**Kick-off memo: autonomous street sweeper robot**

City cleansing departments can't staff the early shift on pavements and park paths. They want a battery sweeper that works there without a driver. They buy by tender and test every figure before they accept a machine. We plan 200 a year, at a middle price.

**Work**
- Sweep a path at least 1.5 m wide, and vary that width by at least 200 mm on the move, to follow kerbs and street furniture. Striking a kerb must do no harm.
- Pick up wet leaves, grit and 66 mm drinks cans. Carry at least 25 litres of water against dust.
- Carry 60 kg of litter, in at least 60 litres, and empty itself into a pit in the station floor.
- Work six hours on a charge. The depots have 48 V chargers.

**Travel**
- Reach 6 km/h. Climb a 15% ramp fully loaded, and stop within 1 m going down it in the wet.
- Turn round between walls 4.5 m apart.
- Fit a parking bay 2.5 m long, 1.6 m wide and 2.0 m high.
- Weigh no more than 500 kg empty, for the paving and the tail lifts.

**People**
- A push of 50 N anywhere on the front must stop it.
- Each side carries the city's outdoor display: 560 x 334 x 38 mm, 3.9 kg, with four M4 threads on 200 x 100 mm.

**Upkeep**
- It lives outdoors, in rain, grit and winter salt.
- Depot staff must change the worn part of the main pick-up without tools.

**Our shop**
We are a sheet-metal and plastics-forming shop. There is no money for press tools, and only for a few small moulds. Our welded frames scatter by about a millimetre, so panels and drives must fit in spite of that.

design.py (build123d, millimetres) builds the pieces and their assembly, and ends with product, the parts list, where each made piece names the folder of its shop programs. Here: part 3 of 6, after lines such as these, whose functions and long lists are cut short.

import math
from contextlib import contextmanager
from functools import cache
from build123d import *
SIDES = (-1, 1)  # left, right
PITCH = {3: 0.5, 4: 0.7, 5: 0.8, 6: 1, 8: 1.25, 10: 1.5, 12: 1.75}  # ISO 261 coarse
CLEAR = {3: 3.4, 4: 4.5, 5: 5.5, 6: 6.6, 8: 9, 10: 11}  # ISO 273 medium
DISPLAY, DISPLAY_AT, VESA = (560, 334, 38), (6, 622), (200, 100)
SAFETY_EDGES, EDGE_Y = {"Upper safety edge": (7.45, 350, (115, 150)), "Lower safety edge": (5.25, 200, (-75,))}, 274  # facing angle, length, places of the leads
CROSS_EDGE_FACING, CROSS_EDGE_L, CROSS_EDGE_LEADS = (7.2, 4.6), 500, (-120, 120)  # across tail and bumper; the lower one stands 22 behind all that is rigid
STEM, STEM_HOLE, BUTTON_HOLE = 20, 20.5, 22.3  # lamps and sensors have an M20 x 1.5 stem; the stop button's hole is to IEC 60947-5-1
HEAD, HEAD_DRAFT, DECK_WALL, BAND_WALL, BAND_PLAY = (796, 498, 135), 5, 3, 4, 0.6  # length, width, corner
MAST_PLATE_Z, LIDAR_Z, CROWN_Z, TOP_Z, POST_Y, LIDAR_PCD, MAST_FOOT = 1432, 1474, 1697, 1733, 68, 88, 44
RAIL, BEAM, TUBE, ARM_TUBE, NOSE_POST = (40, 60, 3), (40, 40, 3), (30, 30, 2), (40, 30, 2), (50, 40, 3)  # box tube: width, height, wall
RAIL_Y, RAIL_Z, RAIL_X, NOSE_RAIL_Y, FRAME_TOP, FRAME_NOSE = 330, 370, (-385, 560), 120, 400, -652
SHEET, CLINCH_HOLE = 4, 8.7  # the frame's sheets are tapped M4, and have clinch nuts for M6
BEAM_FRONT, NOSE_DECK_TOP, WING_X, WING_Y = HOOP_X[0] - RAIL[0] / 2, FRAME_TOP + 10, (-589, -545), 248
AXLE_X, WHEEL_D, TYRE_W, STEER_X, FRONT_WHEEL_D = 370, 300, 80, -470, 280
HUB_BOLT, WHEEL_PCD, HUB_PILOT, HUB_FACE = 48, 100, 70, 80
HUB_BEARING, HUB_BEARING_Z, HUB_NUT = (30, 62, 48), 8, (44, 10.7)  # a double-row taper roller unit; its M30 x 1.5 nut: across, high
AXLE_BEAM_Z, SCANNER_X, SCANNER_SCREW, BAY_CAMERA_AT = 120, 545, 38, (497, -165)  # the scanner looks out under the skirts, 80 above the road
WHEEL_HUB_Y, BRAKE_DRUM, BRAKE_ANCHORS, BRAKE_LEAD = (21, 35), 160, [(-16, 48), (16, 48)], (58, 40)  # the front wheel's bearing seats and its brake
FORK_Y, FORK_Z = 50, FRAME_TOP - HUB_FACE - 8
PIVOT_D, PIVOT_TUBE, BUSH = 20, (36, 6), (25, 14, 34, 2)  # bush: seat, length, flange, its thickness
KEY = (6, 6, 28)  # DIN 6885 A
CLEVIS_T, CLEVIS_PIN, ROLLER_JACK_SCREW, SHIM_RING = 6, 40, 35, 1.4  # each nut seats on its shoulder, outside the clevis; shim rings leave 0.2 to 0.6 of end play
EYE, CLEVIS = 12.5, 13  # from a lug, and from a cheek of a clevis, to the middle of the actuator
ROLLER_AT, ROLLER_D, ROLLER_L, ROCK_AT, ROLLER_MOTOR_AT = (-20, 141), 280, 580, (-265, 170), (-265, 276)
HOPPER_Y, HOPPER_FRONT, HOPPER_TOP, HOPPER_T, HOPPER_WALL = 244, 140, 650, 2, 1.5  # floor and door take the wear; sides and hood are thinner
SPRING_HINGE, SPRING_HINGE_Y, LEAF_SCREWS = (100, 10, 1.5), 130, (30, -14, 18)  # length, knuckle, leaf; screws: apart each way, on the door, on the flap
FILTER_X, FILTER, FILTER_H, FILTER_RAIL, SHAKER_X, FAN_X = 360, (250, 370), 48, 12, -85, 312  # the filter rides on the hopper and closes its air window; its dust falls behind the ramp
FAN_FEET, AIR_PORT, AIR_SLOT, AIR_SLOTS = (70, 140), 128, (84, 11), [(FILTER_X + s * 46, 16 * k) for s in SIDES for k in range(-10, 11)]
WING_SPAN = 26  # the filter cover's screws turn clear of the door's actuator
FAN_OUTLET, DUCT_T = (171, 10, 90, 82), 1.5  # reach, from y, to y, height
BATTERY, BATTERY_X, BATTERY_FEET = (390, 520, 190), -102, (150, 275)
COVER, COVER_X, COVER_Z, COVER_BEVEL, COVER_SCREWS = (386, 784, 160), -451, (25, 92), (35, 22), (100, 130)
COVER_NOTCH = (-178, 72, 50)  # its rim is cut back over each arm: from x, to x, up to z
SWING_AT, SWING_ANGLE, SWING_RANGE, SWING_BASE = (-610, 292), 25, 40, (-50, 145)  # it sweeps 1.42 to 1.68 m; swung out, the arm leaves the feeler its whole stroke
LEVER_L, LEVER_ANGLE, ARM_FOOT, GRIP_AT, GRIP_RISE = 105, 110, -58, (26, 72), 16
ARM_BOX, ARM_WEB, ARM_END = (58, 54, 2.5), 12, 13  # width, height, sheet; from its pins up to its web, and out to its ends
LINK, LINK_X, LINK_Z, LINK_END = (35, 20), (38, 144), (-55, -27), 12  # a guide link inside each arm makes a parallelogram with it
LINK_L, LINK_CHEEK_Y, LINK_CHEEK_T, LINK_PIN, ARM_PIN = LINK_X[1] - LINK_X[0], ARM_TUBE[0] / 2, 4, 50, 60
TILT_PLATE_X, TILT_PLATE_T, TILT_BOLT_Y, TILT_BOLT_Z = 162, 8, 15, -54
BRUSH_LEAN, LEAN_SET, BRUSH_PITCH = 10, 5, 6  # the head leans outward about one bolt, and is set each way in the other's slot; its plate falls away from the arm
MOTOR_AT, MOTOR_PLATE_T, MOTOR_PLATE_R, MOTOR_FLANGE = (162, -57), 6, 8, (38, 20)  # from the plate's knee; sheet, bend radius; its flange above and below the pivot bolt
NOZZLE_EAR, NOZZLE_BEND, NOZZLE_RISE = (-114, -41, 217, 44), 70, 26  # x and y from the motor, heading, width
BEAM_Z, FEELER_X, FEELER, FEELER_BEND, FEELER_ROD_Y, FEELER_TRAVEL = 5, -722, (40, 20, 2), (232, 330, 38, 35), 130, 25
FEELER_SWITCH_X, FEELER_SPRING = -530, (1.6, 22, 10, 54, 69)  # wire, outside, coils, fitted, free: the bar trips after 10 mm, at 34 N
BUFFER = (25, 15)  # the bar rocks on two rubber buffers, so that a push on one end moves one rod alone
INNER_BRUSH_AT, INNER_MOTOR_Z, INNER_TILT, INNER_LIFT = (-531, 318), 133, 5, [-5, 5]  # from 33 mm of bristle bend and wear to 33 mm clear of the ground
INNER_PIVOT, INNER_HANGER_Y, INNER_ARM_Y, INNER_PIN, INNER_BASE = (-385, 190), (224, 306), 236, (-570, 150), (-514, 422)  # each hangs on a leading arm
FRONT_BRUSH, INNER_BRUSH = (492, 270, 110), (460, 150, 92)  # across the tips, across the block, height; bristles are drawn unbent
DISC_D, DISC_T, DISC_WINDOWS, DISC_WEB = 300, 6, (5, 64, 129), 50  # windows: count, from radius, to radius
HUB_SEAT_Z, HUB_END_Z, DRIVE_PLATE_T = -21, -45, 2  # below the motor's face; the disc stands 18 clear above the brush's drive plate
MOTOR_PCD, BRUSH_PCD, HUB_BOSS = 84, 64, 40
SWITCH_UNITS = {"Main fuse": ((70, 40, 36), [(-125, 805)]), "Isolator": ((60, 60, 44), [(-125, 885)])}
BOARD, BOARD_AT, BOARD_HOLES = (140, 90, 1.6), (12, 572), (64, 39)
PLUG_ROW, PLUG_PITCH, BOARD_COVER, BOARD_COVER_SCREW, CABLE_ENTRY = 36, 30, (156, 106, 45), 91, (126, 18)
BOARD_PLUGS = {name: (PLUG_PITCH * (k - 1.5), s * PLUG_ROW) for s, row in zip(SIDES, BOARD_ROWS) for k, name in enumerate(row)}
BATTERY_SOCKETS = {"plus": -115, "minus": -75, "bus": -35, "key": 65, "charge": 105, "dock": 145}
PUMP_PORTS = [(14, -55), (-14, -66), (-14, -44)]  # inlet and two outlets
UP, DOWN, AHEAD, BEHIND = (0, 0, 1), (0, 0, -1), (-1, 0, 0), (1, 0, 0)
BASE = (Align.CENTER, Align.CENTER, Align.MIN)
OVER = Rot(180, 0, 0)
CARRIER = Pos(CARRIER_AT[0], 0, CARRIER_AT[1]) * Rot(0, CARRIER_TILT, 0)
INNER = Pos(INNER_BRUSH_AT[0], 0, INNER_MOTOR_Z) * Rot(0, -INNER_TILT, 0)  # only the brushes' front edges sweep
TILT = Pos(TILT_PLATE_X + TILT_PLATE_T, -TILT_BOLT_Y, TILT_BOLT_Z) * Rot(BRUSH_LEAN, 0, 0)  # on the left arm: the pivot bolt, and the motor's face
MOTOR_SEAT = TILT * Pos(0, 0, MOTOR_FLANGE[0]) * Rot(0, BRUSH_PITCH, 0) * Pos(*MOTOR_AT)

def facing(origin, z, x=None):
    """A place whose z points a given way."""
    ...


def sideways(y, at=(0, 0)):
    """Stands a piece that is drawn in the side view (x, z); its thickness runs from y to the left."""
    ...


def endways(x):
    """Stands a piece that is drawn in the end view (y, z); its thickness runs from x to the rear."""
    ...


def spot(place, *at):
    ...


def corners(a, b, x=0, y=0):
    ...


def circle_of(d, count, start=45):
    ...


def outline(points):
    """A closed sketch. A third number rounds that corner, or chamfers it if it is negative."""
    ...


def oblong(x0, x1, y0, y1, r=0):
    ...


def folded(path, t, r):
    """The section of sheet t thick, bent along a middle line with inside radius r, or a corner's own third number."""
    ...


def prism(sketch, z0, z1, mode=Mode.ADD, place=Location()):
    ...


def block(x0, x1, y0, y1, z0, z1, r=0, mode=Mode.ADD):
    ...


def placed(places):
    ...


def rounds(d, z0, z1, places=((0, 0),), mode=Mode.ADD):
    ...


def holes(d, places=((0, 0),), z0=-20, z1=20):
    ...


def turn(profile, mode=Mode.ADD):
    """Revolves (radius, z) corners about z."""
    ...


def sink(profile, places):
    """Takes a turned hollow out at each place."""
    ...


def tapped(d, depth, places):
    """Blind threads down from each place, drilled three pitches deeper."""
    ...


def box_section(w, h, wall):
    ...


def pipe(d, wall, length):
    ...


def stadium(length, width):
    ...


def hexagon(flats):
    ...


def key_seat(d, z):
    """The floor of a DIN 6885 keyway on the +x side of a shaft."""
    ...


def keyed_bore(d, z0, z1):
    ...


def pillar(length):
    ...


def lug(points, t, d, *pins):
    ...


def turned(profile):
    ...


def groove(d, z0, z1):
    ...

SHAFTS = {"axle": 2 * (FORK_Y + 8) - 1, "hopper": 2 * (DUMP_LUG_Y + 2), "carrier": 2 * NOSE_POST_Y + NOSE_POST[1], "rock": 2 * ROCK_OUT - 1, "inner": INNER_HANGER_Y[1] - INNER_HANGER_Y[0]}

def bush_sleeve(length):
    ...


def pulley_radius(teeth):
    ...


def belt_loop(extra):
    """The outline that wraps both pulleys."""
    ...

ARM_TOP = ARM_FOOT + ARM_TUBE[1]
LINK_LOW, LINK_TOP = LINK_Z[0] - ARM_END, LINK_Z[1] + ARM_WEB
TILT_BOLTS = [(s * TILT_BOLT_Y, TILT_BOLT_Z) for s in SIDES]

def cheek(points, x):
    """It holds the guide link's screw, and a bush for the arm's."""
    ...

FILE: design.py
def make_head_cheek():
    x, top = LINK_X[1], LINK_TOP - 1
    return cheek([(x - 12, LINK_LOW, 10), (TILT_PLATE_X, LINK_LOW), (TILT_PLATE_X, top), (x - 12, top, 12)], x)


def make_tilt_plate():
    with BuildPart() as part:
        block(-ARM_BOX[0] / 2, ARM_BOX[0] / 2, LINK_LOW - 3, LINK_TOP + 5, 0, TILT_PLATE_T, 3)
        holes(8, TILT_BOLTS)
    return part.part


def make_link_bush(seat, length, flange, t):
    return turned([(5.04, -length), (seat / 2 + 0.03, -length, -0.3), (seat / 2 + 0.03, 0), (flange / 2, 0), (flange / 2, t), (5.04, t)])


LEVER_PIN = circle_of(2 * LEVER_L, 1, LEVER_ANGLE + SWING_ANGLE)[0]


def make_swing_lever():  # reaches under the front beam
    x, y = LEVER_PIN
    root, (a, b) = LINK_CHEEK_Y + LINK_CHEEK_T, GRIP_AT
    finger = [(12, b - 12, 6), (a + 12, b - 12, 6), (a + 12, b + 12, 6), (-20, b + 2, 30)]
    with BuildPart() as part:
        prism(outline([(-28, root), (12, root), *finger, (x - 14, y + 14, 12), (x - 14, y - 12, 12)]), 0, 8)
        holes(8, [LEVER_PIN])
        holes(6.5, [GRIP_AT])
    return part.part


def motor_seat(place):
    holes(50.4, [place])
    holes(CLEAR[6], [place * Pos(*p) for p in circle_of(MOTOR_PCD, 4)])


EAR_ROOT = Pos(*NOZZLE_EAR[:2], -MOTOR_PLATE_T / 2) * Rot(0, 0, NOZZLE_EAR[2])
EAR_KNEE = (MOTOR_PLATE_R + MOTOR_PLATE_T / 2) * math.tan(math.radians(NOZZLE_BEND / 2)) + 3
NOZZLE = EAR_ROOT * Pos(EAR_KNEE, 0) * Rot(0, -NOZZLE_BEND, 0) * Pos(NOZZLE_RISE, 0, -MOTOR_PLATE_T / 2) * OVER  # it sprays over the bristles, onto the road ahead


@cache
def make_left_motor_plate():
    """An angle bracket, counted from the motor's face: a flange is bent down for the tilt plate, and an ear up for the nozzle."""
    t, half, ear = MOTOR_PLATE_T, ARM_BOX[0] / 2, NOZZLE_EAR[3] / 2
    arm = MOTOR_SEAT.inverse()
    pivot, y, root = arm * TILT, TILT_BOLT_Y - MOTOR_AT[1], 19 - MOTOR_AT[0]
    foot, knee = spot(pivot, t / 2, 0, -MOTOR_FLANGE[1]), t / 2 * math.tan(math.radians(45 + BRUSH_PITCH / 2)) - MOTOR_AT[0]
    tip = Vector(EAR_KNEE, 0) + Vector(NOZZLE_RISE + 18, 0).rotate(Axis.Z, NOZZLE_BEND)
    edge = [tuple(spot(EAR_ROOT, 0, s * ear, 0))[:2] for s in SIDES]
    travel = CenterArc(TILT_BOLTS[0], 2 * TILT_BOLT_Y, -LEAN_SET, 2 * LEAN_SET)
    with BuildSketch() as slot:
        SlotArc(travel, CLEAR[8])
    with BuildPart() as part:
        prism(outline([(root, y + half), (root, y - half), *edge, (-70, -40, 30), (-30, -60, 40), (60, -60, 58), (60, 48, 58)]), -t, 0)
        prism(folded([(foot.X, foot.Z), (knee, -t / 2), (root, -t / 2)], t, MOTOR_PLATE_R), -half, half, place=sideways(y))
        prism(folded([(0, 0), (EAR_KNEE, 0), (tip.X, tip.Y)], t, MOTOR_PLATE_R), -ear, ear, place=EAR_ROOT * sideways(0))
        fillet([e for e in part.edges() if abs(e.length - t) < 0.01 and abs(e.center().Z) > 30], 8)
        motor_seat(Location())
        holes(STEM_HOLE, [NOZZLE], -t, 0)
        holes(CLEAR[8], [pivot * endways(0)], 0, t)
        prism(slot.sketch, 0, t, Mode.SUBTRACT, arm * endways(TILT.position.X))
    return part.part


def make_right_motor_plate():
    return mirror(make_left_motor_plate(), Plane.XZ)


def make_inner_bracket():
    root, y = INNER_ARM_Y + 8, INNER_BRUSH_AT[1]
    with BuildPart() as part:
        prism(outline([(-56, root), (56, root), (56, y + 52, 30), (-56, y + 52, 30)]), -6, 0)
        motor_seat(Pos(0, y))
    return part.part


def make_inner_arm():
    (x, z), (front, rear) = INNER_PIVOT, (spot(INNER, a, 0, -10) for a in (-62, 70))
    with BuildPart() as part:
        prism(outline([(front.X, front.Z, 3), (rear.X, rear.Z, 30), (x + 28, z - 22, 20), (x + 28, z + 34, 26), (x - 20, z + 28, 30), (rear.X, 176, 60), (front.X, 166, 12)]), 0, 8)
        holes(PIVOT_TUBE[0] + 0.3, [INNER_PIVOT])
        holes(8, [INNER_PIN])
    return part.part


INNER_SLEEVE_L = SHAFTS["inner"] - 2 * (6 + BUSH[3] + 0.5)


def make_inner_sleeve():
    return bush_sleeve(INNER_SLEEVE_L)


def make_inner_hanger():
    (x, z), top = INNER_PIVOT, FRAME_TOP - 4
    return lug([(BEAM_FRONT, top), (BEAM_FRONT, top - RAIL[1], 20), (x + 23, z - 22, 20), (x - 23, z - 22, 20), (x, top, 10)], 6, PIVOT_D + 0.3, INNER_PIVOT)


def make_inner_jack_lug():
    x, z = INNER_BASE
    return lug([(WING_X[0] + 4, NOSE_DECK_TOP), (x + 13, NOSE_DECK_TOP, 10), (x + 13, z + 14, 12), (WING_X[0] + 14, z + 14, 10)], 8, 8, INNER_BASE)


HUB_BORE = [(HUB_BOSS / 2, -9), (10.02, -9, -0.5), (10.02, HUB_END_Z)]
BRUSH_HUB = [(HUB_BOSS / 2, HUB_END_Z, -1), (HUB_BOSS / 2, HUB_SEAT_Z), (45, HUB_SEAT_Z, -0.5), (45, -13, -0.5), (HUB_BOSS / 2, -13), *HUB_BORE]
DISC_HUB = [(16.5, HUB_END_Z), (16.5, HUB_END_Z - 10, -0.5), (HUB_BOSS / 2, HUB_END_Z - 10, -1), (HUB_BOSS / 2, HUB_END_Z), (45, HUB_END_Z, -0.5)]
DISC_HUB += [(45, HUB_SEAT_Z - DISC_T, -0.5), (HUB_BOSS / 2, HUB_SEAT_Z - DISC_T), (*HUB_BORE[0], -1), *HUB_BORE[1:]]
BRUSH_SCREWS, DISC_SCREWS = circle_of(BRUSH_PCD, 3, 60), circle_of(BRUSH_PCD, 3, 0)


def brush_hub(profile):
    turn(profile)
    keyed_bore(20, HUB_END_Z - 1, 0)  # DIN 6885, 20 mm shaft
    holes(8, BRUSH_SCREWS, HUB_END_Z, 0)


def make_brush_hub():
    with BuildPart() as part:
        brush_hub(BRUSH_HUB)
    return part.part


def make_disc_hub():
    """The disc lies on its thick flange, and the front brush hangs under it."""
    with BuildPart() as part:
        brush_hub(DISC_HUB)
        tapped(5, 12, [(*at, HUB_SEAT_Z - DISC_T) for at in DISC_SCREWS])
    return part.part


def make_brush_disc():
    count, inner, outer = DISC_WINDOWS
    with BuildSketch() as windows:
        Circle(outer)
        Circle(inner, mode=Mode.SUBTRACT)
        with PolarLocations(DISC_D / 4, count, 180):
            Rectangle(DISC_D / 2, DISC_WEB, mode=Mode.SUBTRACT)
        fillet(windows.vertices(), 8)
    with BuildPart() as part:
        rounds(DISC_D, 0, DISC_T)
        prism(windows.sketch, 0, DISC_T, Mode.SUBTRACT)
        holes(HUB_BOSS + 0.4)
        holes(CLEAR[5], DISC_SCREWS)
    return part.part


def make_drive_plate():
    """Backs the brush's plastic block out to its rim."""
    with BuildPart() as part:
        rounds(FRONT_BRUSH[1], 0, DRIVE_PLATE_T)
        holes(HUB_BOSS + 0.4)
        holes(CLEAR[8], BRUSH_SCREWS)
    return part.part


@cache
def cover(inset):
    (length, width, corner), (foot, top), (run, rise) = COVER, COVER_Z, COVER_BEVEL
    with BuildPart() as part:
        for z, d in ((foot - 20, -4), (top - rise - 0.55 * inset, 0), (top - inset, run - 0.72 * inset)):
            with BuildSketch(Plane.XY.offset(z)):
                RectangleRounded(length - 2 * (d + inset), width - 2 * (d + inset), corner - d - inset)
        loft(ruled=True)
        fillet([e for e in part.edges() if e.bounding_box().size.Z < 0.01 and e.center().Z > foot], 8 - inset)
    return part.part


def make_oval_cover():
    with BuildPart() as part:
        add(cover(0))
        split(bisect_by=Plane.XY.offset(COVER_Z[0]))
        add(cover(DECK_WALL), mode=Mode.SUBTRACT)
        for s in SIDES:
            block(*COVER_NOTCH[:2], s * 270, s * 430, 0, COVER_NOTCH[2], mode=Mode.SUBTRACT)
        holes(6, corners(*COVER_SCREWS), *COVER_Z)
    return part.part


def make_cover_pillar():
    return pillar(COVER_Z[1] - DECK_WALL - 23)


def feeler_path():
    half, radius, angle, tail = FEELER_BEND
    with BuildLine() as path:
        Line((0, -half), (0, half))
        for s in SIDES:
            bend = JernArc((0, s * half), (0, s), radius, -s * angle)
            Line(bend @ 1, bend @ 1 + (bend % 1) * tail)
    return path.wire()


def feeler_ends():
    """Both ends of the bar, looking out."""
    path = feeler_path()
    return sorted((facing(path @ k, (path % k) * (2 * k - 1), tuple(Vector(UP).cross(path % k))) for k in (0, 1)), key=lambda p: p.position.Y)


def make_feeler_bar():
    with BuildPart() as part:
        path = feeler_path()
        sweep(facing(path @ 0, path % 0, tuple(Vector(UP).cross(path % 0))) * box_section(*FEELER), path)
        for d, way in ((11, AHEAD), (CLEAR[6], BEHIND)):  # the screws' heads lie inside, on the rear wall
            holes(d, [facing((0, s * FEELER_ROD_Y, 0), way) for s in SIDES], 0, 25)
    return part.part


GUIDE_X = FEELER_SPRING[3] + 3  # from the buffer to the front beam
FEELER_ROD = [(0, 0), (6, 0, -0.5), (6, GUIDE_X + 88, -1), (0, GUIDE_X + 88)]  # its tail passes 1.5 under the switch
FEELER_GROOVE = (9, GUIDE_X + 40, GUIDE_X + 41.15)  # DIN 6799
FEELER_GUIDE = [(6.15, -40), (8.04, -40, -0.5), (8.04, 0), (12, 0), (12, 3), (8.5, 3), (8.5, GUIDE_X - FEELER_TRAVEL, -0.5), (6.15, GUIDE_X - FEELER_TRAVEL)]


def make_feeler_rod():
    with BuildPart() as part:
        turn(FEELER_ROD)
        groove(*FEELER_GROOVE)
        tapped(6, 14, [OVER])
    return part.part


def make_feeler_guide():
    return turned(FEELER_GUIDE)


def make_feeler_spring():
    wire, outside, _, fitted, _ = FEELER_SPRING
    with BuildPart() as part:
        pipe(outside, wire, fitted)
    return part.part


def make_control_board():
    with BuildPart() as part:
        block(-BOARD[0] / 2, BOARD[0] / 2, -BOARD[1] / 2, BOARD[1] / 2, 0, BOARD[2])
        holes(3.2, corners(*BOARD_HOLES))
    return part.part


def board_cover_outline(extra):
    w, h = (size / 2 + extra for size in BOARD_COVER[:2])
    return oblong(-w, w, -h, h, 9 + extra)


def make_board_cover():  # its ears stand on the panel when its rim has squeezed the seal from 6 to 4
    height = BOARD_COVER[2]
    with BuildPart() as part:
        prism(board_cover_outline(0), 4, height)
        fillet(part.edges().group_by(Axis.Z)[-1], 3)
        for s in SIDES:
            block(s * 70, s * (BOARD_COVER_SCREW + 7), -12, 12, 7, 12, 4)
            block(s * (BOARD_COVER_SCREW - 7), s * (BOARD_COVER_SCREW + 7), -12, 12, 0, 7, 4)
        prism(board_cover_outline(-3), 0, height - 3, Mode.SUBTRACT)
        for s in SIDES:
            prism(Pos(0, s * PLUG_ROW) * stadium(*CABLE_ENTRY), 0, height, Mode.SUBTRACT)
        holes(CLEAR[4], [(s * BOARD_COVER_SCREW, 0) for s in SIDES])
    return part.part


def make_board_seal():
    with BuildPart() as part:
        prism(board_cover_outline(4), 0, 6)
        prism(board_cover_outline(-7), 0, 6, Mode.SUBTRACT)
    return part.part


# ======== Standard parts

SCREW_KINDS = {"Cap screw": "ISO4762", "Button screw": "ISO7380", "Bolt": "ISO4017"}
KNOB_D = {5: 25, 6: 32, 10: 50}  # DIN 6336


def make_screw(kind, d, length):
    with BuildPart() as part:
        turn([(0, 0), (0, -length), (d / 2, -length, -0.5), (d / 2, 0)])
        if kind == "Bolt":
            prism(hexagon({8: 13, 10: 16}[d]), 0, {8: 5.3, 10: 6.4}[d])
        else:
            r, top = ({3: 2.75, 4: 3.5, 5: 4.25, 6: 5, 8: 6.5}[d], d) if kind == "Cap screw" else (0.95 * d, 0.55 * d)
            head = [(r, top, -0.1 * d)] if kind == "Cap screw" else [(r, 0.2 * top), (0.75 * r, 0.7 * top), (0.45 * r, top)]
            turn([(0, 0), (r, 0), *head, (0, top)])
            if kind == "Flange screw":
                rounds(2.36 * d, 0, 0.2 * d)
            prism(hexagon(0.75 * d if kind == "Cap screw" else 0.6 * d), top - 0.45 * d, top, Mode.SUBTRACT)
    return part.part


def make_ring(outside, bore, z0, z1):
    with BuildPart() as part:
        rounds(outside, z0, z1)
        if bore:
            holes(bore, z0=z0, z1=z1)
    return part.part


def make_bearing_ring(bore, outside, width, outer):
    """One ring of a deep-groove bearing; the balls are drawn as a rib on the inner one"""
    r, rib = bore / 2 + (outside - bore) / 6 + 0.03 * outer, width / 5 + 0.03 * outer
    face, deep = (outside if outer else bore) / 2, r + width / 3
    return turned([(face, 0), (r, 0), (r, width / 2 - rib), (deep, width / 2 - rib), (deep, width / 2 + rib), (r, width / 2 + rib), (r, width), (face, width)])


def make_hub_bearing_ring(outer):
    """Cup or cones of the hub's bearing; the two rows of rollers are drawn as ribs on the cones"""
    (bore, outside, width), play = HUB_BEARING, 0.03 * outer
    row = [(23.5 + play, 0), (23.5 + play, 5 - play), (28 + play, 5 - play), (25 + play, 20 + play), (23.5 + play, 20 + play)]
    half = [(outside / 2, 0, -0.5) if outer else (bore / 2, 0, -2.2), *row]
    return turned(half + [(p[0], width - p[1], *p[2:]) for p in half[::-1]])


def make_hub_nut():
    with BuildPart() as part:
        rounds(HUB_NUT[0], 0, HUB_NUT[1])
        holes(HUB_BEARING[0])
        with PolarLocations(HUB_NUT[0] / 2, 4):
            Box(4, 5, 3 * HUB_NUT[1], mode=Mode.SUBTRACT)
    return part.part


def make_nut(d, flats, height):
    with BuildPart() as part:
        prism(hexagon(flats), 0, height)
        holes(d)
    return part.part


def make_lock_nut(d, flats, height, top):
    with BuildPart() as part:
        prism(hexagon(flats), 0, height)
        turn([(0, height), (0.47 * flats, height), (0.47 * flats, top, -0.11 * d), (0, top)])
        holes(d)
    return part.part


def make_clinch_nut():
    return turned([(3, -0.9), (CLINCH_HOLE / 2, -0.9), (CLINCH_HOLE / 2, 0), (5.5, 0), (5.5, 4), (3, 4)])


def make_rubber_buffer():
    r, height = BUFFER[0] / 2, BUFFER[1]
    return turned([(0, 8), (3, 8), (3, 0), (r, 0), (r, height), (3, height), (3, height + 12, -0.5), (0, height + 12)])


def make_clip(bore, outside, t, gap):
    with BuildPart() as part:
        pipe(outside, (outside - bore) / 2, t)
        block(0, outside, -gap / 2, gap / 2, 0, t, mode=Mode.SUBTRACT)
    return part.part


def make_key():
    with BuildPart() as part:
        prism(stadium(KEY[2], KEY[0]), 0, KEY[1])
    return part.part


def make_shoulder_screw(d, length, thread, run):
    with BuildPart() as part:
        turn([(0, -run), (thread / 2, -run, -0.5), (thread / 2, 0), (d / 2, 0), (d / 2, length), (d / 2 + 3, length), (d / 2 + 3, length + d - 3, -0.8), (0, length + d - 3)])
        prism(hexagon(d / 2), length + 3, length + d, Mode.SUBTRACT)
    return part.part


def make_wing_screw():
    with BuildPart() as part:
        turn([(0, -14), (2.5, -14, -0.5), (2.5, 0), (10, 0), (10, 3, -1), (6, 3), (6, 7), (0, 7)])
        prism(Rot(0, 0, 90) * stadium(WING_SPAN, 14), 6, 12)
        fillet(part.edges().group_by(Axis.Z)[-1], 2)
    return part.part


def make_hatch_screw():
    """Its ring lies folded into the head, and is drawn as part of it"""
    with BuildPart() as part:
        turn([(0, -14), (2.5, -14, -0.5), (2.5, 0), (14, 0), (14, 1), (12.5, 2.5), (0, 2.5)])
        turn([(8, 1.5), (9, 1.5), (9, 3), (8, 3)], Mode.SUBTRACT)
        block(3, 8.5, -4, 4, 1.5, 3, 1, Mode.SUBTRACT)  # nail nick
    return part.part


def make_star_knob(d, length):
    r = KNOB_D[d] / 2
    with BuildPart() as part:
        turn([(0, -length), (d / 2, -length, -0.5), (d / 2, 0), (d / 2 + 5, 0), (d / 2 + 5, 0.6 * r), (r, 0.7 * r), (r, 1.25 * r, -2), (0, 1.25 * r)])
        holes(0.7 * r, circle_of(2.3 * r, 7), 0, 2 * r)
    return part.part


def make_dowel(d, length):
    return turned([(0, 0), (d / 2, 0, -0.1 * d), (d / 2, length, -0.1 * d), (0, length)])


def make_shim_ring():
    with BuildPart() as part:
        pipe(16, 2.95, SHIM_RING)
    return part.part


def make_hinge_leaf(moving):
    """A spring hinge along x, lying flat: the fixed leaf holds the pin, the cranked one carries the flap. Its spring lies inside the knuckle"""
    (length, knuckle, t), row = SPRING_HINGE, LEAF_SCREWS[1 + moving]
    back = HOPPER_T * moving - knuckle / 2
    with BuildPart() as part:
        block(-length / 2, length / 2, 0, row + math.copysign(8, row), back, back + t)
        rounds(knuckle, -length / 2, length / 2, [ALONG_X])
        for x0, x1 in [(-length, -length / 4), (length / 4, length)] if moving else [(-length / 4 - 0.2, length / 4 + 0.2)]:
            holes(knuckle + 0.6, [ALONG_X], x0, x1)
        rounds(4 + 0.1 * moving, -length / 2, length / 2, [ALONG_X], Mode.SUBTRACT if moving else Mode.ADD)
        holes(CLEAR[5], [(s * LEAF_SCREWS[0], row) for s in SIDES])
    return part.part


def make_tube_plug(w, h, wall):
    with BuildPart() as part:
        block(-w / 2, w / 2, -h / 2, h / 2, 0, 4, 2 * wall)
        chamfer(part.edges().group_by(Axis.Z)[-1], 1.5)
        block(wall - w / 2, w / 2 - wall, wall - h / 2, h / 2 - wall, -12, 0, wall + 1)
    return part.part


# ======== Bought drives

ALONG_X = Rot(0, 90, 0)
SMALL_JACK = dict(pin=10, rod=20, tube=(36, 30, 206), gears=(18, 56, 40), motor=(40, 44, 95))  # 100 stroke
LARGE_JACK = dict(pin=12, rod=24, tube=(44, 44, 630), gears=(24, 84, 60), motor=(58, 62, 125))  # 400 stroke


def jack_eye(pin, x0, x1, slot=0):
    block(x0 - slot, x1, -pin - 1, pin + 1, 0.2 - EYE, EYE - 0.2, pin - 1)
    holes(pin + 0.1)
    if slot:
        prism(Pos(-slot / 2, 0) * stadium(slot + pin + 0.1, pin + 0.1), -EYE, EYE, Mode.SUBTRACT)


def make_jack_case(pin, rod, tube, gears, motor):
    """An electric push rod along x from its rear eye: gear case, fluted tube, and the motor beside it."""
    (high, wide, reach), (x0, x1, thick), (motor_d, motor_y, motor_l) = tube, gears, motor
    with BuildPart() as part:
        jack_eye(pin, -pin - 1, x0 + pin)
        prism(oblong(-motor_y - thick / 2 - 1, high / 2 + 2, -thick / 2, thick / 2, 12), x0, x1, place=endways(0))
        prism(oblong(-high / 2, high / 2, -wide / 2, wide / 2, 8), x1, reach, place=endways(0))
        rounds(motor_d - 1, x1, x1 + motor_l, [Pos(0, -motor_y) * ALONG_X])
        holes(3, [Pos(0, y, z) * ALONG_X for y, z in corners(5, wide / 2) + corners(high / 2, 4)], x1, reach)
        holes(rod + 0.2, [ALONG_X], x1, reach)
    return part.part


def make_tubular_jack():
    """The motor lies in line with the screw."""
    with BuildPart() as part:
        jack_eye(10, -11, 30)
        rounds(36, 20, 300, [ALONG_X])
        holes(20.2, [ALONG_X], 140, 300)
    return part.part


def make_jack_rod(pin, rod, length, slot=0):
    """Counted from its front eye; without a pin it ends in an M10 thread."""
    with BuildPart() as part:
        rounds(rod, -length, -slot - pin / 2, [ALONG_X])
        if pin:
            jack_eye(pin, -pin - 4, pin + 1, slot)
        else:
            holes(10, [ALONG_X], -18, 0)
    return part.part


SWING_REACH = 305  # from the swing actuator's rear eye to the end of its rod


def swing_arm(side):
    return CARRIER * Pos(SWING_AT[0], side * SWING_AT[1]) * Rot(0, 0, side * SWING_ANGLE)


def swing_eyes(side):
    z = ARM_TOP - EYE
    return spot(CARRIER, SWING_BASE[0], side * SWING_BASE[1], z), spot(swing_arm(side), LEVER_PIN[0], -side * LEVER_PIN[1], z)


STRUT_L = (swing_eyes(1)[1] - swing_eyes(1)[0]).length - SWING_REACH


def make_spring_strut():  # lets the arm give way at a kerb, from 95 to 120 N at the brush; drawn rigid
    with BuildPart() as part:
        for d, x0, x1 in ((10, -STRUT_L - 15, -5), (21, -STRUT_L, -50)):
            rounds(d, x0, x1, [ALONG_X])
        jack_eye(10, -14, 11)
    return part.part


def make_hub_gearmotor(motor, length):
    """Planetary reducer with a hollow output, servomotor, brake and encoder; drawn about the hub that it drives."""
    with BuildPart() as part:
        block(-60, 60, -60, 60, -24, -10, 12)
        turn([(0, -5), (HUB_PILOT / 2, -5, -0.5), (HUB_PILOT / 2, -20), (48, -20), (48, -105, -3), (0, -105)])  # its pilot ends 2 short of the hub's
        block(-motor / 2, motor / 2, -motor / 2, motor / 2, 25 - length, -105, -9)
        rounds(motor - 8, -length, 25 - length)
        block(-motor / 2 - 14, 0, -14, 14, 30 - length, 70 - length, 3)  # power and encoder socket
        holes(46, z0=-56, z1=-8.9)
        holes(39, z0=-9, z1=0)
        holes(8, corners(HUB_BOLT, HUB_BOLT), -24, -10)
    return part.part


def make_hub_output():
    with BuildPart() as part:
        rounds(45.9, -55.9, -9)
        keyed_bore(22, -54, -9)
    return part.part


def wheel(d, middle):
    """A solid treaded tyre on its rim."""
    r, half = d / 2, TYRE_W / 2
    turn([(r - 48, middle - half), (r, middle - half, 14), (r, middle + half, 14), (r - 48, middle + half)])
    for s in SIDES:
        groove(d - 8, middle + s * 12 - 2, middle + s * 12 + 2)
        with Locations((0, 0, middle + s * 32)), PolarLocations(r, 24, 7.5):
            Box(10, 6, 26, mode=Mode.SUBTRACT)


def make_rear_wheel():
    with BuildPart() as part:
        wheel(WHEEL_D, -10)
        rounds(WHEEL_D - 90, 0, 6)
        holes(30.2)
        holes(CLEAR[10], circle_of(WHEEL_PCD, 4))
    return part.part


def make_front_wheel():
    shoulder, end = WHEEL_HUB_Y
    with BuildPart() as part:
        wheel(FRONT_WHEEL_D, 0)
        pipe(BRAKE_DRUM + 12, 6, end + 3)
        rounds(FRONT_WHEEL_D - 90, -5, 5)
        rounds(64, -end, end)
        holes(41, z0=-end, z1=end)
        holes(46.98, [Location(), OVER], shoulder, end)
    return part.part


def make_front_brake():
    """The back plate, whose boss is the wheel's left spacer; shoes, springs and magnet are drawn as one ring"""
    r, end = BRAKE_DRUM / 2, WHEEL_HUB_Y[1]
    with BuildPart() as part:
        turn([(10.1, end), (12.5, end), (12.5, end + 4), (40, end + 4), (40, 8), (r - 0.5, 8), (r - 0.5, end + 4), (r + 8, end + 4), (r + 8, end + 8), (16, end + 8), (16, FORK_Y), (10.1, FORK_Y)])
        rounds(18, end + 8, FORK_Y, BRAKE_ANCHORS + [BRAKE_LEAD])
        holes(8, BRAKE_ANCHORS, FORK_Y - 14, FORK_Y)
    return part.part


def make_brush_motor():
    with BuildPart() as part:
        turn([(0, -4), (25, -4, -0.5), (25, 0), (60, 0), (60, 10), (56, 12), (56, 66), (64, 70), (64, 80), (59, 82), (59, 186), (61, 187), (61, 193, -2), (36, 200), (0, 200)])
        with Locations((0, 0, 40)), PolarLocations(58, 6):
            Box(12, 14, 64)  # the gear case's ribs
        with Locations((0, 0, 196)), PolarLocations(45, 10):
            Box(24, 5, 8)  # the cap's ribs
        block(-72, -50, -13, 13, 86, 116, 3)  # socket
        holes(25.1, z0=-4, z1=30)
        holes(6, circle_of(MOTOR_PCD, 4), 0, 14)
    return part.part


def make_brush_shaft():
    with BuildPart() as part:
        turn([(0, 29.9), (12.5, 29.9), (12.5, -9), (10, -9), (10, -44.5, -0.5), (4, -44.5), (4, -26), (0, -26)])
        prism(stadium(KEY[2], KEY[0] - 0.04), 0, KEY[1], place=key_seat(20, -27))
    return part.part


def make_disc_brush(tips, top, height):
    """Two rows of splayed nylon tufts in a moulded block."""
    tufts = []
    for count, root, tip in ((108, top / 2 - 12, tips / 2 - 3), (54, top / 2 - 34, tips / 2 - 42)):
        thick = min(1.6 * math.pi * root / count, 5)
        side = sideways(thick / 2) * outline([(root - 5, -12), (root + 7, -12), (tip + 3, 4 - height), (tip - 3, -height)])
        tuft = Solid.extrude(side.face(), (0, -thick, 0))
        tufts += [Rot(0, 0, 360 * k / count) * tuft for k in range(count)]
    with BuildPart() as part:
        rounds(top, -20, 0)
        reach, fall = top / 2 - 12 + 0.75 * ((tips - top) / 2 + 9), -12 - 0.75 * (height - 14)
        turn([(top / 2 - 24, -12), (top / 2 - 12, -12), (reach, fall), (reach - 12, fall)])
        add(tufts)
        holes(HUB_BOSS + 0.5)
        holes(CLEAR[8], BRUSH_SCREWS)
    return part.part


def make_roller_brush():
    """Six rows of tufts, each a V, on a core with a keyed steel hub in each end."""
    with BuildPart() as part:
        rounds(100, -ROLLER_L / 2, ROLLER_L / 2)
        step = ROLLER_L / 15
        with Locations(*[Rot(0, 0, 60 * row + 7 * abs(k)) * Pos(ROLLER_D / 4 + 22, 0, k * step) for row in range(6) for k in range(-7, 8)]):
            Box(ROLLER_D / 2 - 44, 10, step - 2)
        keyed_bore(20.1, -ROLLER_L / 2, ROLLER_L / 2)
    return part.part


def set_screw_hole(z):
    holes(6, [facing((0, 0, z), AHEAD)], 0, 40)


def make_shaft_collar():
    with BuildPart() as part:
        pipe(32, 5.98, 14)  # DIN 705
        set_screw_hole(7)
    return part.part


def make_flange_bearing():
    with BuildPart() as part:
        prism(outline([(-73, 0, 11), (0, -32, 28), (73, 0, 11), (0, 32, 28)]), 0, 11)
        rounds(58, 0, 25.5)
        holes(40, z1=26)
        holes(47.06, z0=7.97, z1=22.03)
        holes(12, [(s * 45, 0) for s in SIDES])
    return part.part


def make_bearing_insert():
    with BuildPart() as part:
        turn([(10.01, 2.3), (15, 2.3), (15, 8), (23.5, 8), (23.5, 22), (15, 22), (15, 33.3), (10.01, 33.3)])
        set_screw_hole(29.3)
    return part.part


def make_pulley(teeth, bore, hub):
    r = pulley_radius(teeth)
    with BuildPart() as part:
        rounds(2 * r, 0, 20)
        holes(3, circle_of(2 * r - 1, teeth), 1, 19)
        rounds(hub, 20, 32)
        if bore == 20:
            keyed_bore(bore + 0.04, 0, 32)
        else:
            rounds(2 * r + 6, 0, 1, [(0, 0), (0, 0, 19)])
            holes(bore + 0.04, z1=32)
        set_screw_hole(26)
    return part.part


def make_belt():  # drawn without its teeth
    with BuildPart() as part:
        prism(belt_loop(1.7), 0, 15)
        prism(belt_loop(0.02), 0, 15, Mode.SUBTRACT)
    return part.part


def make_roller_motor():
    with BuildPart() as part:
        turn([(0, 3), (15, 3, -0.5), (15, 0), (45, 0), (45, -150, -4), (0, -150)])
        block(-58, -40, -14, 14, -135, -100, 3)  # socket
        holes(12.06, z0=-40)
        holes(6, circle_of(70, 4), -14, 0)
    return part.part


def make_roller_motor_shaft():
    with BuildPart() as part:
        rounds(12, -39.95, 64)
        block(-7, -5, -6, 6, 28, 64, mode=Mode.SUBTRACT)
    return part.part


def make_fan():
    reach, left, right, height = FAN_OUTLET
    with BuildPart() as part:
        rounds(250, 0, height)
        block(0, reach, left, right, 0, height)
        block(-FAN_FEET[0] - 12, FAN_FEET[0] + 12, -FAN_FEET[1] - 12, FAN_FEET[1] + 12, 0, 3, 10)
        turn([(0, 82), (46, 82), (46, 150, -5), (0, 150)])
        holes(242, z0=4, z1=78)
        block(0, reach, left + 4, right - 4, 4, height - 4, mode=Mode.SUBTRACT)
        with Locations((reach - 1, (left + right) / 2, height / 2)), GridLocations(0, 9, 1, 7):
            Box(2, 1.5, 78)  # finger guard
        holes(110)
        holes(14.06, z0=70, z1=130)
        holes(CLEAR[6], corners(*FAN_FEET))
    return part.part


def make_impeller():
    with BuildPart() as part:
        rounds(200, 70, 73)
        rounds(14, 60, 129.95)
        with Locations((0, 0, 40)), PolarLocations(76, 10):
            Box(48, 2, 62, rotation=(0, 0, 40))
    return part.part


def make_dust_filter():
    """A pleated panel with a bar for the shaker; the foam gaskets on its frame are drawn squeezed and as part of it"""
    x, y = FILTER[0] / 2, FILTER[1] / 2
    pleats = [(-x + 4 + k * (2 * x - 8) / 24, 6 + 36 * (k % 2)) for k in range(25)]
    with BuildPart() as part:
        block(-x, x, -y, y, 0, FILTER_H, 4)
        block(8 - x, x - 8, 8 - y, y - 8, 0, FILTER_H, mode=Mode.SUBTRACT)
        prism(outline(pleats + [(a, b + 3) for a, b in pleats[::-1]]), 4 - y, y - 4, place=sideways(0))
        block(SHAKER_X - 20, SHAKER_X + 20, 4 - y, y - 4, FILTER_H - 12, FILTER_H)
        holes(5, [(SHAKER_X, s * 48) for s in SIDES], FILTER_H - 10, FILTER_H)
    return part.part


def make_shaker():
    with BuildPart() as part:
        block(-56, 56, -18, 18, 0, 3, 4)
        rounds(40, -38, 38, [Pos(0, 0, 22) * ALONG_X])
        holes(CLEAR[5], [(s * 48, 0) for s in SIDES])
    return part.part


def make_pump():
    with BuildPart() as part:
        block(-40, 40, -30, 30, 0, 3, 5)
        rounds(50, -70, 30, [Pos(0, 0, 27) * Rot(90, 0, 0)])
        block(-27, 27, -80, -30, 0, 60, 6)
        rounds(14, 60, 75, PUMP_PORTS)
        holes(CLEAR[5], [(s * 32, 0) for s in SIDES])
    return part.part


def make_cable_bush():
    return turned([(7, -8), (9.6, -8), (11.2, -6.2), (10.4, -6.2), (10.4, 0), (13, 0), (13, 2, 1), (3.1, 2), (3.1, 1), (7, 1)])


def make_slot_grommet(length, width, plate):
    with BuildPart() as part:
        prism(stadium(length + 0.4, width + 0.4), -plate - 1, 0)
        prism(stadium(length + 6, width + 6), 0, 2)
        prism(stadium(length - 4, width - 4), -plate - 1, 2, Mode.SUBTRACT)
    return part.part


def make_cable_entry():
    with BuildPart() as part:
        add(make_slot_grommet(*CABLE_ENTRY, 3))
        prism(stadium(*CABLE_ENTRY), 0, 2)
        holes(6, [(x, 0) for x, y in BOARD_PLUGS.values() if y > 0])
    return part.part


def make_cable_grip():
    with BuildPart() as part:
        prism(outline([(-9, 0), (9, 0), (9, GRIP_RISE + 8, 7), (-9, GRIP_RISE + 8, 7)]), -7, 7, place=endways(0))
        turn([(0, 0), (3.35, 0), (3.35, -8.1), (3.9, -8.1), (2.5, -13), (0, -13)])
        holes(8.1, [Pos(0, 0, GRIP_RISE) * ALONG_X])
    return part.part

def make_tank_fitting():
    """Its wall is squeezed by 12% in a 20 hole, and a barb holds it."""
    return turned([(4, -9), (9.5, -9), (11.4, -5.8), (10.8, -5.8), (10.8, 0), (14, 0), (14, 4), (8, 4), (8, 14, -1), (4, 14)])


def make_overflow_elbow():
    with BuildPart() as part:
        turn([(9.5, -9), (15.5, -9), (17.4, -5.8), (16.8, -5.8), (16.8, 0), (20, 0), (20, 4), (16, 4), (16, 36, 1), (0, 36), (0, 30), (9.5, 30)])
        rounds(29, 10, 35, [Pos(0, 0, 20) * ALONG_X])
        holes(18.8, [Pos(0, 0, 20) * ALONG_X], 0, 35)
    return part.part


# ======== Bought electrics and sensors


def make_unit(w, h, depth):
    """A sealed unit with two ears, cooling ribs and a row of sockets; fuse, isolator and contactor have this shape too"""
    with BuildPart() as part:
        block(-w / 2, w / 2, -h / 2, h / 2, 0, depth - 6, 4)
        block(-w / 2 - 15, w / 2 + 15, -h / 4, h / 4, 0, 3, 4)
        with Locations((0, -8, depth - 6)), GridLocations(10, 0, int(w / 10) - 1, 1):
            Box(3, h - 26, 6, align=BASE)
        block(8 - w / 2, w / 2 - 8, h / 2 - 17, h / 2 - 3, depth - 6, depth, 1)
        holes(CLEAR[4], [(s * (w / 2 + 8), 0) for s in SIDES])
    return part.part


def make_isolator():  # its knob is drawn on, and as part of it
    size = SWITCH_UNITS["Isolator"][0]
    with BuildPart() as part:
        add(make_unit(*size))
        rounds(38, size[2] - 6, size[2] + 6, [(0, -9)])
        block(-6, 6, -27, 9, size[2], size[2] + 24, 5)
    return part.part


def make_battery():
    x, y, high = BATTERY[0] / 2, BATTERY[1] / 2, BATTERY[2]
    with BuildPart() as part:
        block(-x, x, -y, y, 0, high, 10)
        block(-x + 20, x - 20, -y - 28, y + 28, 0, 4, 8)
        rounds(24, 0, 18, [sideways(-y, (a, 70)) for a in BATTERY_SOCKETS.values()])
        holes(CLEAR[6], corners(*BATTERY_FEET))
    return part.part


def make_display():
    w, h, depth = DISPLAY
    with BuildPart() as part:
        block(-w / 2, w / 2, -h / 2, h / 2, -12, 2, 16)
        chamfer(part.edges().group_by(Axis.Z)[-1], 1.5)
        block(14 - w / 2, w / 2 - 14, 14 - h / 2, h / 2 - 14, -depth, -12, 10)
        block(-261.5, 261.5, -147.5, 147.5, -1.5, 2, 2, Mode.SUBTRACT)
        holes(4, corners(VESA[0] / 2, VESA[1] / 2), -depth, 10 - depth)  # VESA 200 x 100
    return part.part


def make_display_glass():
    with BuildPart() as part:
        block(-260, 260, -146, 146, -1.5, 1.5, 2)
    return part.part


def make_fitting(profile, stem=16, d=STEM):
    """A round lamp, sensor or socket on a threaded stem."""
    return turned([(0, -stem), (d / 2, -stem), (d / 2, 0), *profile])


FITTINGS = {
    "Headlamp": [(48, 0), (48, 6), (36, 14, 30), (0, 18)],
    "Indicator": [(26, 0), (26, 5), (18, 11, 12), (0, 13)],
    "Camera": [(28, 0), (28, 4, -1.5), (23, 4), (23, 2), (9, 2), (6, 5), (0, 6)],
    "Antenna": [(45, 0), (45, 8), (75, 10), (75, 16), (40, 36, 80), (0, 39)],
    "Dome": [(27, 0), (27, 36, 26), (0, 36)],
    "Stop button": [(15, 0), (15, 15), (12, 15), (12, 18), (17, 18), (17, 31, 3), (0, 31)],
    "Beacon lamp": [(70, 0), (70, 8, -2), (0, 8)],
    "Coupling": [(20, 0), (20, 6), (14, 6), (14, 24, -1), (9, 24), (9, 10), (0, 10)],
    "Key switch": [(14, 0), (14, 4, -1), (9, 4), (9, 9, -1), (0, 9)],
    "Blanking plug": [(13, 0), (13, 3, -1), (0, 3)],
    "Nozzle": [(14, 0), (14, 5), (8, 8), (6, 18), (0, 18)],
    "Contact": [(22, 0), (22, 4), (17, 4), (17, 10, 3), (0, 10)],
    "Fill sensor": [(15, 0), (15, 12, -1), (11, 12), (11, 8), (0, 8)],
}


def make_depth_camera():
    with BuildPart() as part:
        block(-33, 33, -23, 23, 0, 7, 3)
        block(-28, 28, -18, 18, 5, 7, 2, Mode.SUBTRACT)
        rounds(STEM, -28, 0)
    return part.part


def make_sonar():
    with BuildPart() as part:
        prism(stadium(62, 29), 0, 5)
        sink([(8, 5), (8, 3.5), (10.5, 3.5), (10.5, 5)], [(s * 15, 0) for s in SIDES])
        rounds(STEM, -42, 0)
    return part.part


def make_scanner():
    """It hangs upside down, its window all round at the bottom."""
    with BuildPart() as part:
        block(-51, 51, -53, 53, -44, 0, 10)
        turn([(0, -44), (43, -44), (37, -74), (40, -74), (40, -80, -2), (0, -80)])
        holes(5, corners(SCANNER_SCREW, SCANNER_SCREW), -10, 0)
    return part.part


def make_lidar(profile):
    with BuildPart() as part:
        turn(profile)
        holes(4, circle_of(LIDAR_PCD, 3, 0), 0, 10)
        holes(LIDAR_SOCKET[0], z0=0, z1=LIDAR_SOCKET[1])
    return part.part


LIDAR_SOCKET = (32, 8)  # the recess for its plug
PUCK_LIDAR = [(0, 0), (51.5, 0), (51.5, 14), (50, 14), (50, 53), (51.5, 53), (51.5, 72, 3), (0, 72)]
DOME_LIDAR = [(0, 0), (50, 0), (50, 14), (48, 48, 2), (40, 48), (40, 92, 39), (0, 92)]


# ======== The list of pieces

STEEL, STAINLESS, ALUMINIUM, ACETAL = "mild steel S235", "stainless steel 304", "aluminium 6061-T6", "acetal (POM)"
LIME, TEAL, ORANGE, GREY, BLACK, DARK = "#a2d02a paint", "#52c2ae paint", "#df4f1d paint", "#8f95a6 paint", "black paint", "#2c2e34 plastic"
PIECES = {}


def made(material, finish, *names, **more):
    for name in names:
        PIECES[name] = {"folder": name.lower().replace(" ", "_"), "material": material, "finish": finish, **more}


def bought(name, what, finish=None, grams=None, threads=None, **more):
    PIECES[name] = {k: v for k, v in {"bought": what, "finish": finish, "grams": grams, "threads": threads, **more}.items() if v}


def thread(d, z0, z1, places=((0, 0),), male=False, pitch=None):
    return [{"male": male, "d": d, "pitch": pitch or PITCH[d], "from": spot(p, 0, 0, z0), "to": spot(p, 0, 0, z1)} for p in placed(places)]


def stem(length=16, d=STEM):
    return thread(d, 0, -length, male=True, pitch=1.5)


made("ABS", LIME, "Left flank", "Right flank", "Left door", "Right door", "Roof", "Door pod")
made("ABS", TEAL, "Hood", "Hatch", "Front deck", "Rear deck", "Turret", "Turret cap")
made("ABS", ORANGE, "Tail")
made("ABS", GREY, "Oval cover")
made("ASA", DARK, "Left skirt", "Right skirt", "Broom door", "Chin", "Bumper", "Sonar pod", "Crown cover", "Belt guard")
made("PC", "#1d2b26 plastic", "Camera band")
made("PC", "white plastic", "Beacon dome")
made("PA12", TEAL, "Nose pod")
made("PA12", LIME, "Service flap")
made("PA12", DARK, "Port cup", "Board cover")
made("HDPE", "white plastic", "Water tank")
made(ACETAL, "black plastic", "Pivot bush", "Feeler guide")
made("rubber NR", "black rubber", "Side flap", "Cross flap", "Front flap", "Throat flap", "Return flap")
made("rubber EPDM", "black rubber", "Mast boot")
made("foam", "black foam", "Mouth seal", "Air seal", "Board seal")
made("FR4", "green plastic", "Control board")
made(STEEL, BLACK, "Rail", "Cross beam", "Nose rail", "Axle beam", "Cross tube", "Long tube", "Tray post", "Shelf hanger", "Hoop", "Axle plate", "Nose deck", "End plate")
made(STEEL, BLACK, "Battery tray", "Shelf", "Head plate", "Electrics panel", "Hopper lug", "Dump jack lug", "Roller jack lug", "Skirt tab", "Upper boss", "Lower boss")
made(STEEL, BLACK, "Skirt boss", "Fork crown", "Fork leg", "Drive arm", "Idler arm", "Idler plate", "Scanner bracket", "Inner bracket")
made(STEEL, BLACK, "Mast foot", "Mast column", "Mast plate", "Mast post", "Nose plate", "Nose post", "Nose cheek", "Number plate", "Lift jack lug", "Pivot block", "Lift arm")
made(STEEL, BLACK, "Carrier tie", "Carrier lug", "Outrigger", "Front beam", "Carrier plate", "Swing lever", "Left motor plate", "Right motor plate", "Rail sleeve", "Shelf bearer")
made(STEEL, BLACK, "Inner hanger", "Inner arm", "Inner sleeve", "Inner jack lug", "Cheek foot", "Root cheek", "Head cheek", "Tilt plate", "Swing arm")
made(STEEL, BLACK, "Nose rib", "Panel tab", "Switch plate", "Safety plate", "Exhaust duct", "Duct floor", "Duct side")
made(STEEL, "zinc steel", "End washer", "Wheel spacer", "Distance tube")
made("alloy steel 42CrMo4", "zinc steel", "Spindle")  # bought quenched and tempered
made(STAINLESS, "stainless steel", "Tunnel side", "Tunnel hatch", "Tunnel roof", "Tunnel back", "Rock sleeve", "Side strip", "Cross strip", "Tank strap", "Feeler rod", "Feeler spring")
made(STAINLESS, "stainless steel", "Hopper side", "Hopper floor", "Hopper hood", "Hopper pad", "Hopper arm", "Torque tube", "Tail boss", "Display strap")
made(STAINLESS, "stainless steel", "Arm cheek", "Cheek spacer", "Dump pin", "Hinge bar", "Door jack lug", "Dump door", "Door tube", "Door ear", "Door crank", "Mouth flap")
made(STAINLESS, "stainless steel", "Deflector", "Flap finger", "Throat bar", "Filter trough", "Filter end", "Filter rail", "Filter cover")
made(STAINLESS, "stainless steel", "Front axle", "Hopper shaft", "Carrier shaft", "Inner shaft", "Rock shaft", "Roller shaft", "Idler shaft")  # bought as ground h6 bar
made("structural steel S355", "nickel", "Swing pin")
made(ALUMINIUM, "aluminium", "Hub housing", "Brush hub", "Disc hub", "Brush disc", "Seam strap", "Band pillar", "Cover pillar", "Guard pillar", "Lidar spacer")
made(ALUMINIUM, BLACK, "Crown plate", "Guide link")
made(ALUMINIUM, GREY, "Drive plate")
made("aluminium 6063-T6", "#34363c paint", "Feeler bar")

for part, grams in (("outer", 60), ("inner", 40)):
    bought(f"Hub bearing {part}", "sealed double-row taper roller bearing DU30620048, 30 x 62 x 48", "steel", 310)
    bought(f"Wheel bearing {part}", "stainless ball bearing 6204-2RS, 20 x 47 x 14", "stainless steel", grams)
for name, what, grams in (
    ("Traction", "planetary servo gearmotor 48 V 1000 W 22:1 with encoder, and a spring brake with hand release", 9700),
    ("Steering", "planetary servo gearmotor 48 V 200 W 100:1 with absolute encoder", 5500),
):
    bought(f"{name} motor", what, BLACK, grams, thread(8, -10, -24, corners(HUB_BOLT, HUB_BOLT)))
    bought(f"{name} output", what, "steel", 450)
for names, what, weights, threads in (
    (("Lift jack", "Lift rod"), "linear actuator 24 V 3 A 2000 N, 100 stroke, self-locking, with a slotted eye, limit switches and feedback", (1000, 200), (None, None)),
    (("Inner jack", "Inner rod"), "linear actuator 24 V 2 A 500 N, 100 stroke, self-locking, with a slotted eye, limit switches and feedback", (1000, 200), (None, None)),
    (("Door jack", "Door rod"), "tubular linear actuator 24 V 2 A 2000 N, 100 stroke, self-locking, with limit switches and feedback", (850, 200), (None, None)),
    (("Roller jack", "Roller rod"), "tubular linear actuator 24 V 2 A 2000 N, 100 stroke, self-locking, with a slotted eye, limit switches and feedback", (850, 200), (None, None)),
    (("Swing jack", "Swing rod"), "linear actuator 24 V 2 A 500 N, 100 stroke, self-locking, with limit switches and feedback", (1000, 200), (None, thread(10, 0, -18, [ALONG_X]))),
    (("Dump jack", "Dump rod"), "linear actuator 24 V 6 A 2500 N, 400 stroke, self-locking, with limit switches and feedback", (3300, 900), (None, None)),
):
    for name, grams, tapped_holes in zip(names, weights, threads):
        bought(name, what, "aluminium", grams, tapped_holes)
BRUSH_DRIVE, ROLLER_DRIVE, FAN = "geared brushless motor 48 V 150 W 30:1 with Hall sensors", "brushless motor 48 V 600 W with Hall sensors", "radial fan with brushless motor 48 V 250 W"
bought("Brush motor", BRUSH_DRIVE, "#6f727c paint", 5000, thread(6, 0, 14, circle_of(MOTOR_PCD, 4)))
bought("Brush shaft", BRUSH_DRIVE, "steel", 250, thread(8, -44.5, -26))
bought("Roller motor", ROLLER_DRIVE, BLACK, 3800, thread(6, 0, -14, circle_of(70, 4)))
bought("Roller motor shaft", ROLLER_DRIVE, "steel", 100)
bought("Fan", FAN, BLACK, 3800)
bought("Impeller", FAN, "aluminium", 450)
bought("Flange bearing", "stainless flange ball bearing unit UCFL204", "stainless steel", 320)
bought("Bearing insert", "stainless flange ball bearing unit UCFL204", "stainless steel", 160, thread(6, 15, 10, [facing((0, 0, 29.3), AHEAD)]))
bought("Motor pulley", "toothed pulley HTD 15-5M-15", "steel", 70, thread(6, 12, 6, [facing((0, 0, 26), AHEAD)]))
bought("Roller pulley", "toothed pulley HTD 90-5M-15", "aluminium", 830, thread(6, 17, 10, [facing((0, 0, 26), AHEAD)]))
bought("Belt", "toothed belt HTD 835-5M-15", "black rubber", 50, material="rubber")
bought("Shaft collar", "shaft collar DIN 705 A20", "zinc steel", 52, thread(6, 16, 10, [facing((0, 0, 7), AHEAD)]))
bought("Spring strut", "traction spring strut 400 N with eye", "steel", 400, thread(10, -STRUT_L, -STRUT_L - 15, [ALONG_X], True))
bought("Rear wheel", "solid rubber wheel 300 x 80 on a steel disc, 4 holes on 100", "black rubber", 5500)
bought("Front wheel", "wheel 280 x 80, solid tyre on an aluminium centre with seats for 6204 bearings and a 160 brake drum", "#1c1c1e paint", 5500, material="aluminium A380")
bought("Front brake", "spring-applied drum brake 160 x 30 on its back plate, 80 Nm, released by 24 V 1.5 A or by hand", "#3a3c42 paint", 2200, thread(8, FORK_Y, FORK_Y - 14, BRAKE_ANCHORS))
bought("Front brush", "side broom 500, nylon bristles in a PP block with steel-sleeved holes", DARK, 1900, material="PA6")
bought("Inner brush", "side broom 460, nylon bristles in a PP block with steel-sleeved holes", DARK, 1100, material="PA6")
bought("Roller brush", "main broom 280 x 580, V pattern, nylon on a PP core with two keyed steel hubs 120 long", DARK, 5400, material="PA6")
bought("Lip seal", "shaft seal DIN 3760 40 x 52 x 7", "black rubber", 12, material="rubber NBR")
bought("Circlip", "circlip DIN 472 62 x 2", "blackened steel", 11, material="spring steel")
bought("Hub nut", "self-locking slotted nut M30 x 1.5", "zinc steel", 55, thread(HUB_BEARING[0], 0, HUB_NUT[1], pitch=1.5))
bought("Key", "parallel key DIN 6885 A 6 x 6 x 28", "steel", 8)
bought("Small shoulder screw", "shoulder screw 10 x 25, M8 thread 8 long, class 12.9", "steel", 28, thread(8, 0, -8, male=True))
bought("Wing screw", "T-handle screw M5 x 14 with a collar, stainless A2", "#52c2ae plastic", 14, thread(5, 0, -14, male=True))
bought("Hatch screw", "panel screw M5 x 14 with a flat head 28 x 2.5 and a fold-flat ring, stainless A2", TEAL, 13, thread(5, 0, -14, male=True))
for name, length in (("Roller jack screw", ROLLER_JACK_SCREW), ("Clevis screw", CLEVIS_PIN), ("Link screw", LINK_PIN), ("Arm screw", ARM_PIN)):
    bought(name, f"shoulder screw 10 x {length}, M8 thread 13 long, class 12.9", "steel", round(15 + 0.6 * length), thread(8, 0, -13, male=True))
bought("Shim", "shim washer 9 x 24 x 1", "stainless steel", 3)
bought("Rubber buffer", "rubber-metal buffer 25 x 15, M6 stud and M6 thread", "black rubber", 22, thread(6, 0, 8) + thread(6, BUFFER[1], BUFFER[1] + 12, male=True))
bought("Post plug", "ribbed tube plug 50 x 40", "black plastic", 12, material="LDPE")
bought("Feeler plug", "ribbed tube plug 40 x 20", "black plastic", 6, material="LDPE")
bought("Panel nut", "panel nut M20 x 1.5", "black plastic", 3, thread(STEM, 0, 6, pitch=1.5))
bought("Button nut", "panel nut M22 x 1.5", "black plastic", 3, thread(22, 0, 6, pitch=1.5))
bought("Post nut", "thin nut M16 x 1.5, stainless", "stainless steel", 18, thread(16, 0, 8, pitch=1.5))
bought("Switch nut", "thin nut M12 x 1", "steel", 4, thread(12, 0, 4, pitch=1))
bought("Feeler switch", "inductive safety switch M12, 24 V, three wires, 4 mm range, normally closed", "steel", 25, thread(12, -7.5, 33, male=True, pitch=1))
for name, what in (("Lock nut", "ISO7040 M8"), ("Flap nut", "ISO7040 M5"), ("Set screw", "ISO4026 M6x6"), ("E clip", "DIN6799 9"), ("Insert", "INSERT M5x8"), ("Standoff", "STANDOFF M3x12")):
    bought(name, what)
bought("Clinch nut", "CLINCH M6")
bought("Washer", "ISO7089 M6")
bought("Tilt washer", "ISO7089 M8")
bought("Dowel", "ISO2338 8x20")
bought("Shim ring", "stainless shim ring 10 x 16 x 1.4, DIN 988", "stainless steel", 1)
bought("Link bush", "flanged polymer plain bearing 10 x 12 x 12, flange 18 x 2", "#c9c9c2 plastic", 1, material=ACETAL)
bought("Cheek bush", "flanged polymer plain bearing 10 x 12 x 6, flange 18 x 2", "#c9c9c2 plastic", 0.5, material=ACETAL)
for name in ("Fixed hinge leaf", "Moving hinge leaf"):
    bought(name, "stainless spring hinge 100 long, self-closing with 0.6 Nm", "stainless steel", 55)
bought("Flap pin", "stainless dowel pin 3 x 24, A2", "stainless steel", 1.3)
bought("Magnet", "MAGNET 6x3")
bought("Dust filter", "pleated polyester panel filter 250 x 370 x 48 with gaskets", "white plastic", 1800, thread(5, FILTER_H, FILTER_H - 10, [(SHAKER_X, s * 48) for s in SIDES]))
bought("Shaker", "vibration motor 24 V 20 W", "aluminium", 450)
bought("Pump", "diaphragm pump 24 V 30 W with strainer, shut-off valve and push-fit ports", "black plastic", 650)
bought("Cable bush", "push-in membrane grommet for a 20 hole", "black rubber", 2, material="rubber EPDM")
bought("Nose grommet", "oval cable grommet 140 x 26", "black rubber", 12, material="rubber EPDM")
bought("Head grommet", "oval cable grommet 100 x 30", "black rubber", 7, material="rubber EPDM")
bought("Cable grip", "push-in cord grip for 8 mm cable", "black rubber", 5, material="rubber EPDM")
bought("Tank fitting", "push-in tank grommet with a push-fit port for 12 mm hose", "black rubber", 6, material="rubber EPDM")
bought("Overflow elbow", "push-in tank grommet with a push-fit elbow for 25 mm hose", "black rubber", 30, material="rubber EPDM")
bought("Cable entry", "slit membrane cable entry 126 x 18 for four leads with plugs", "black rubber", 10, material="rubber EPDM")
bought("Band seal", "self-adhesive T sealing profile 12 x 7, 2.3 m", "#a2d02a rubber", 130, material="rubber EPDM")
bought("Hatch seal", "self-adhesive sealing strip 26 x 3, 1.1 m", "black rubber", 100, material="rubber EPDM")
bought("Deck seal", "self-adhesive T sealing profile 24 x 5, 0.5 m", "#2f7f72 rubber", 25, material="rubber EPDM")
bought("Door safety edge", "round edge-mounted safety edge 26, 480 long, sensitive all round, 24 V 0.5 A, normally closed, 8 mm overtravel", "black rubber", 150, material="rubber EPDM")
for name, length in {**{name: edge[1] for name, edge in SAFETY_EDGES.items()}, "Cross safety edge": CROSS_EDGE_L}.items():
    bought(name, f"self-adhesive safety edge 20 x 25, {length} long, 24 V 0.5 A, normally closed, 12 mm overtravel", "black rubber", round(0.3 * length), material="rubber EPDM")
bought("Battery", "LiFePO4 battery 51.2 V 120 Ah with protection, thermistors, manager, key input and fused, switched charge ports", "#30445e paint", 58000)
bought("Display", "outdoor display 23.6 inch, 12 V 30 W, VESA 200 x 100", "black plastic", 3900, thread(4, -DISPLAY[2], 10 - DISPLAY[2], corners(VESA[0] / 2, VESA[1] / 2)))
bought("Display glass", "toughened anti-glare glass 520 x 292 x 3", "#596062 paint", 1140, material="glass")
bought("Puck lidar", "16-line lidar 12 V 8 W", "#39435c paint", 830, thread(4, 0, 10, circle_of(LIDAR_PCD, 3, 0)))
bought("Dome lidar", "hemispherical lidar 12 V 13 W", "#77777b paint", 920, thread(4, 0, 10, circle_of(LIDAR_PCD, 3, 0)))
for name in ("Depth camera", "Bay camera"):
    bought(name, "wide-angle " * (name == "Bay camera") + "depth camera 12 V 3 W", "black plastic", 70, stem(28))
bought("Scanner", "outdoor safety laser scanner 24 V 4 W, 275 degrees, 3 m field, PL d", "#d8b21c paint", 670, thread(5, 0, -10, corners(SCANNER_SCREW, SCANNER_SCREW)))
bought("Sonar", "twin ultrasonic sensor 24 V 0.3 W", "white plastic", 35, stem(42))
bought("Stop button", "emergency stop button 22 mm, two normally closed contacts", "#b5524e plastic", 45, stem(d=22))
for name, what, finish, grams in (
    ("Headlamp", "LED headlamp 24 V 6 W", "white plastic", 140),
    ("Indicator", "LED indicator 24 V 2 W", "#e08a1e plastic", 40),
    ("Tail lamp", "LED tail lamp 24 V 2 W", "#b01818 plastic", 40),
    ("Beacon lamp", "LED signal lamp 24 V 4 W", "white plastic", 110),
    ("Camera", "wide-angle camera 12 V 2 W", "#1d2b26 plastic", 45),
    ("Antenna", "satellite antenna, active", "white plastic", 380),
    ("Radio dome", "4G and 5G dome antenna", "white plastic", 70),
    ("Rain sensor", "optical rain sensor 24 V 0.5 W", "clear", 70),
    ("Fill sensor", "time-of-flight level switch 24 V 0.5 W", "black plastic", 40),
    ("Water coupling", "water quick coupling with check valve and 12 l/min flow limiter", "#2a62b8 plastic", 35),
    ("Charge socket", "charging socket 58 V 50 A, two poles", "black plastic", 60),
    ("Key switch", "key switch 58 V 1 A, sealed", "stainless steel", 40),
    ("Blanking plug", "blanking plug M20 x 1.5", "black plastic", 6),
    ("Nozzle", "bulkhead spray nozzle with a push-fit port", "stainless steel", 45),
    ("Dock contact", "sprung charging contact 58 V 50 A in an insulating bush", "copper", 70),
):
    bought(name, what, finish, grams, stem())
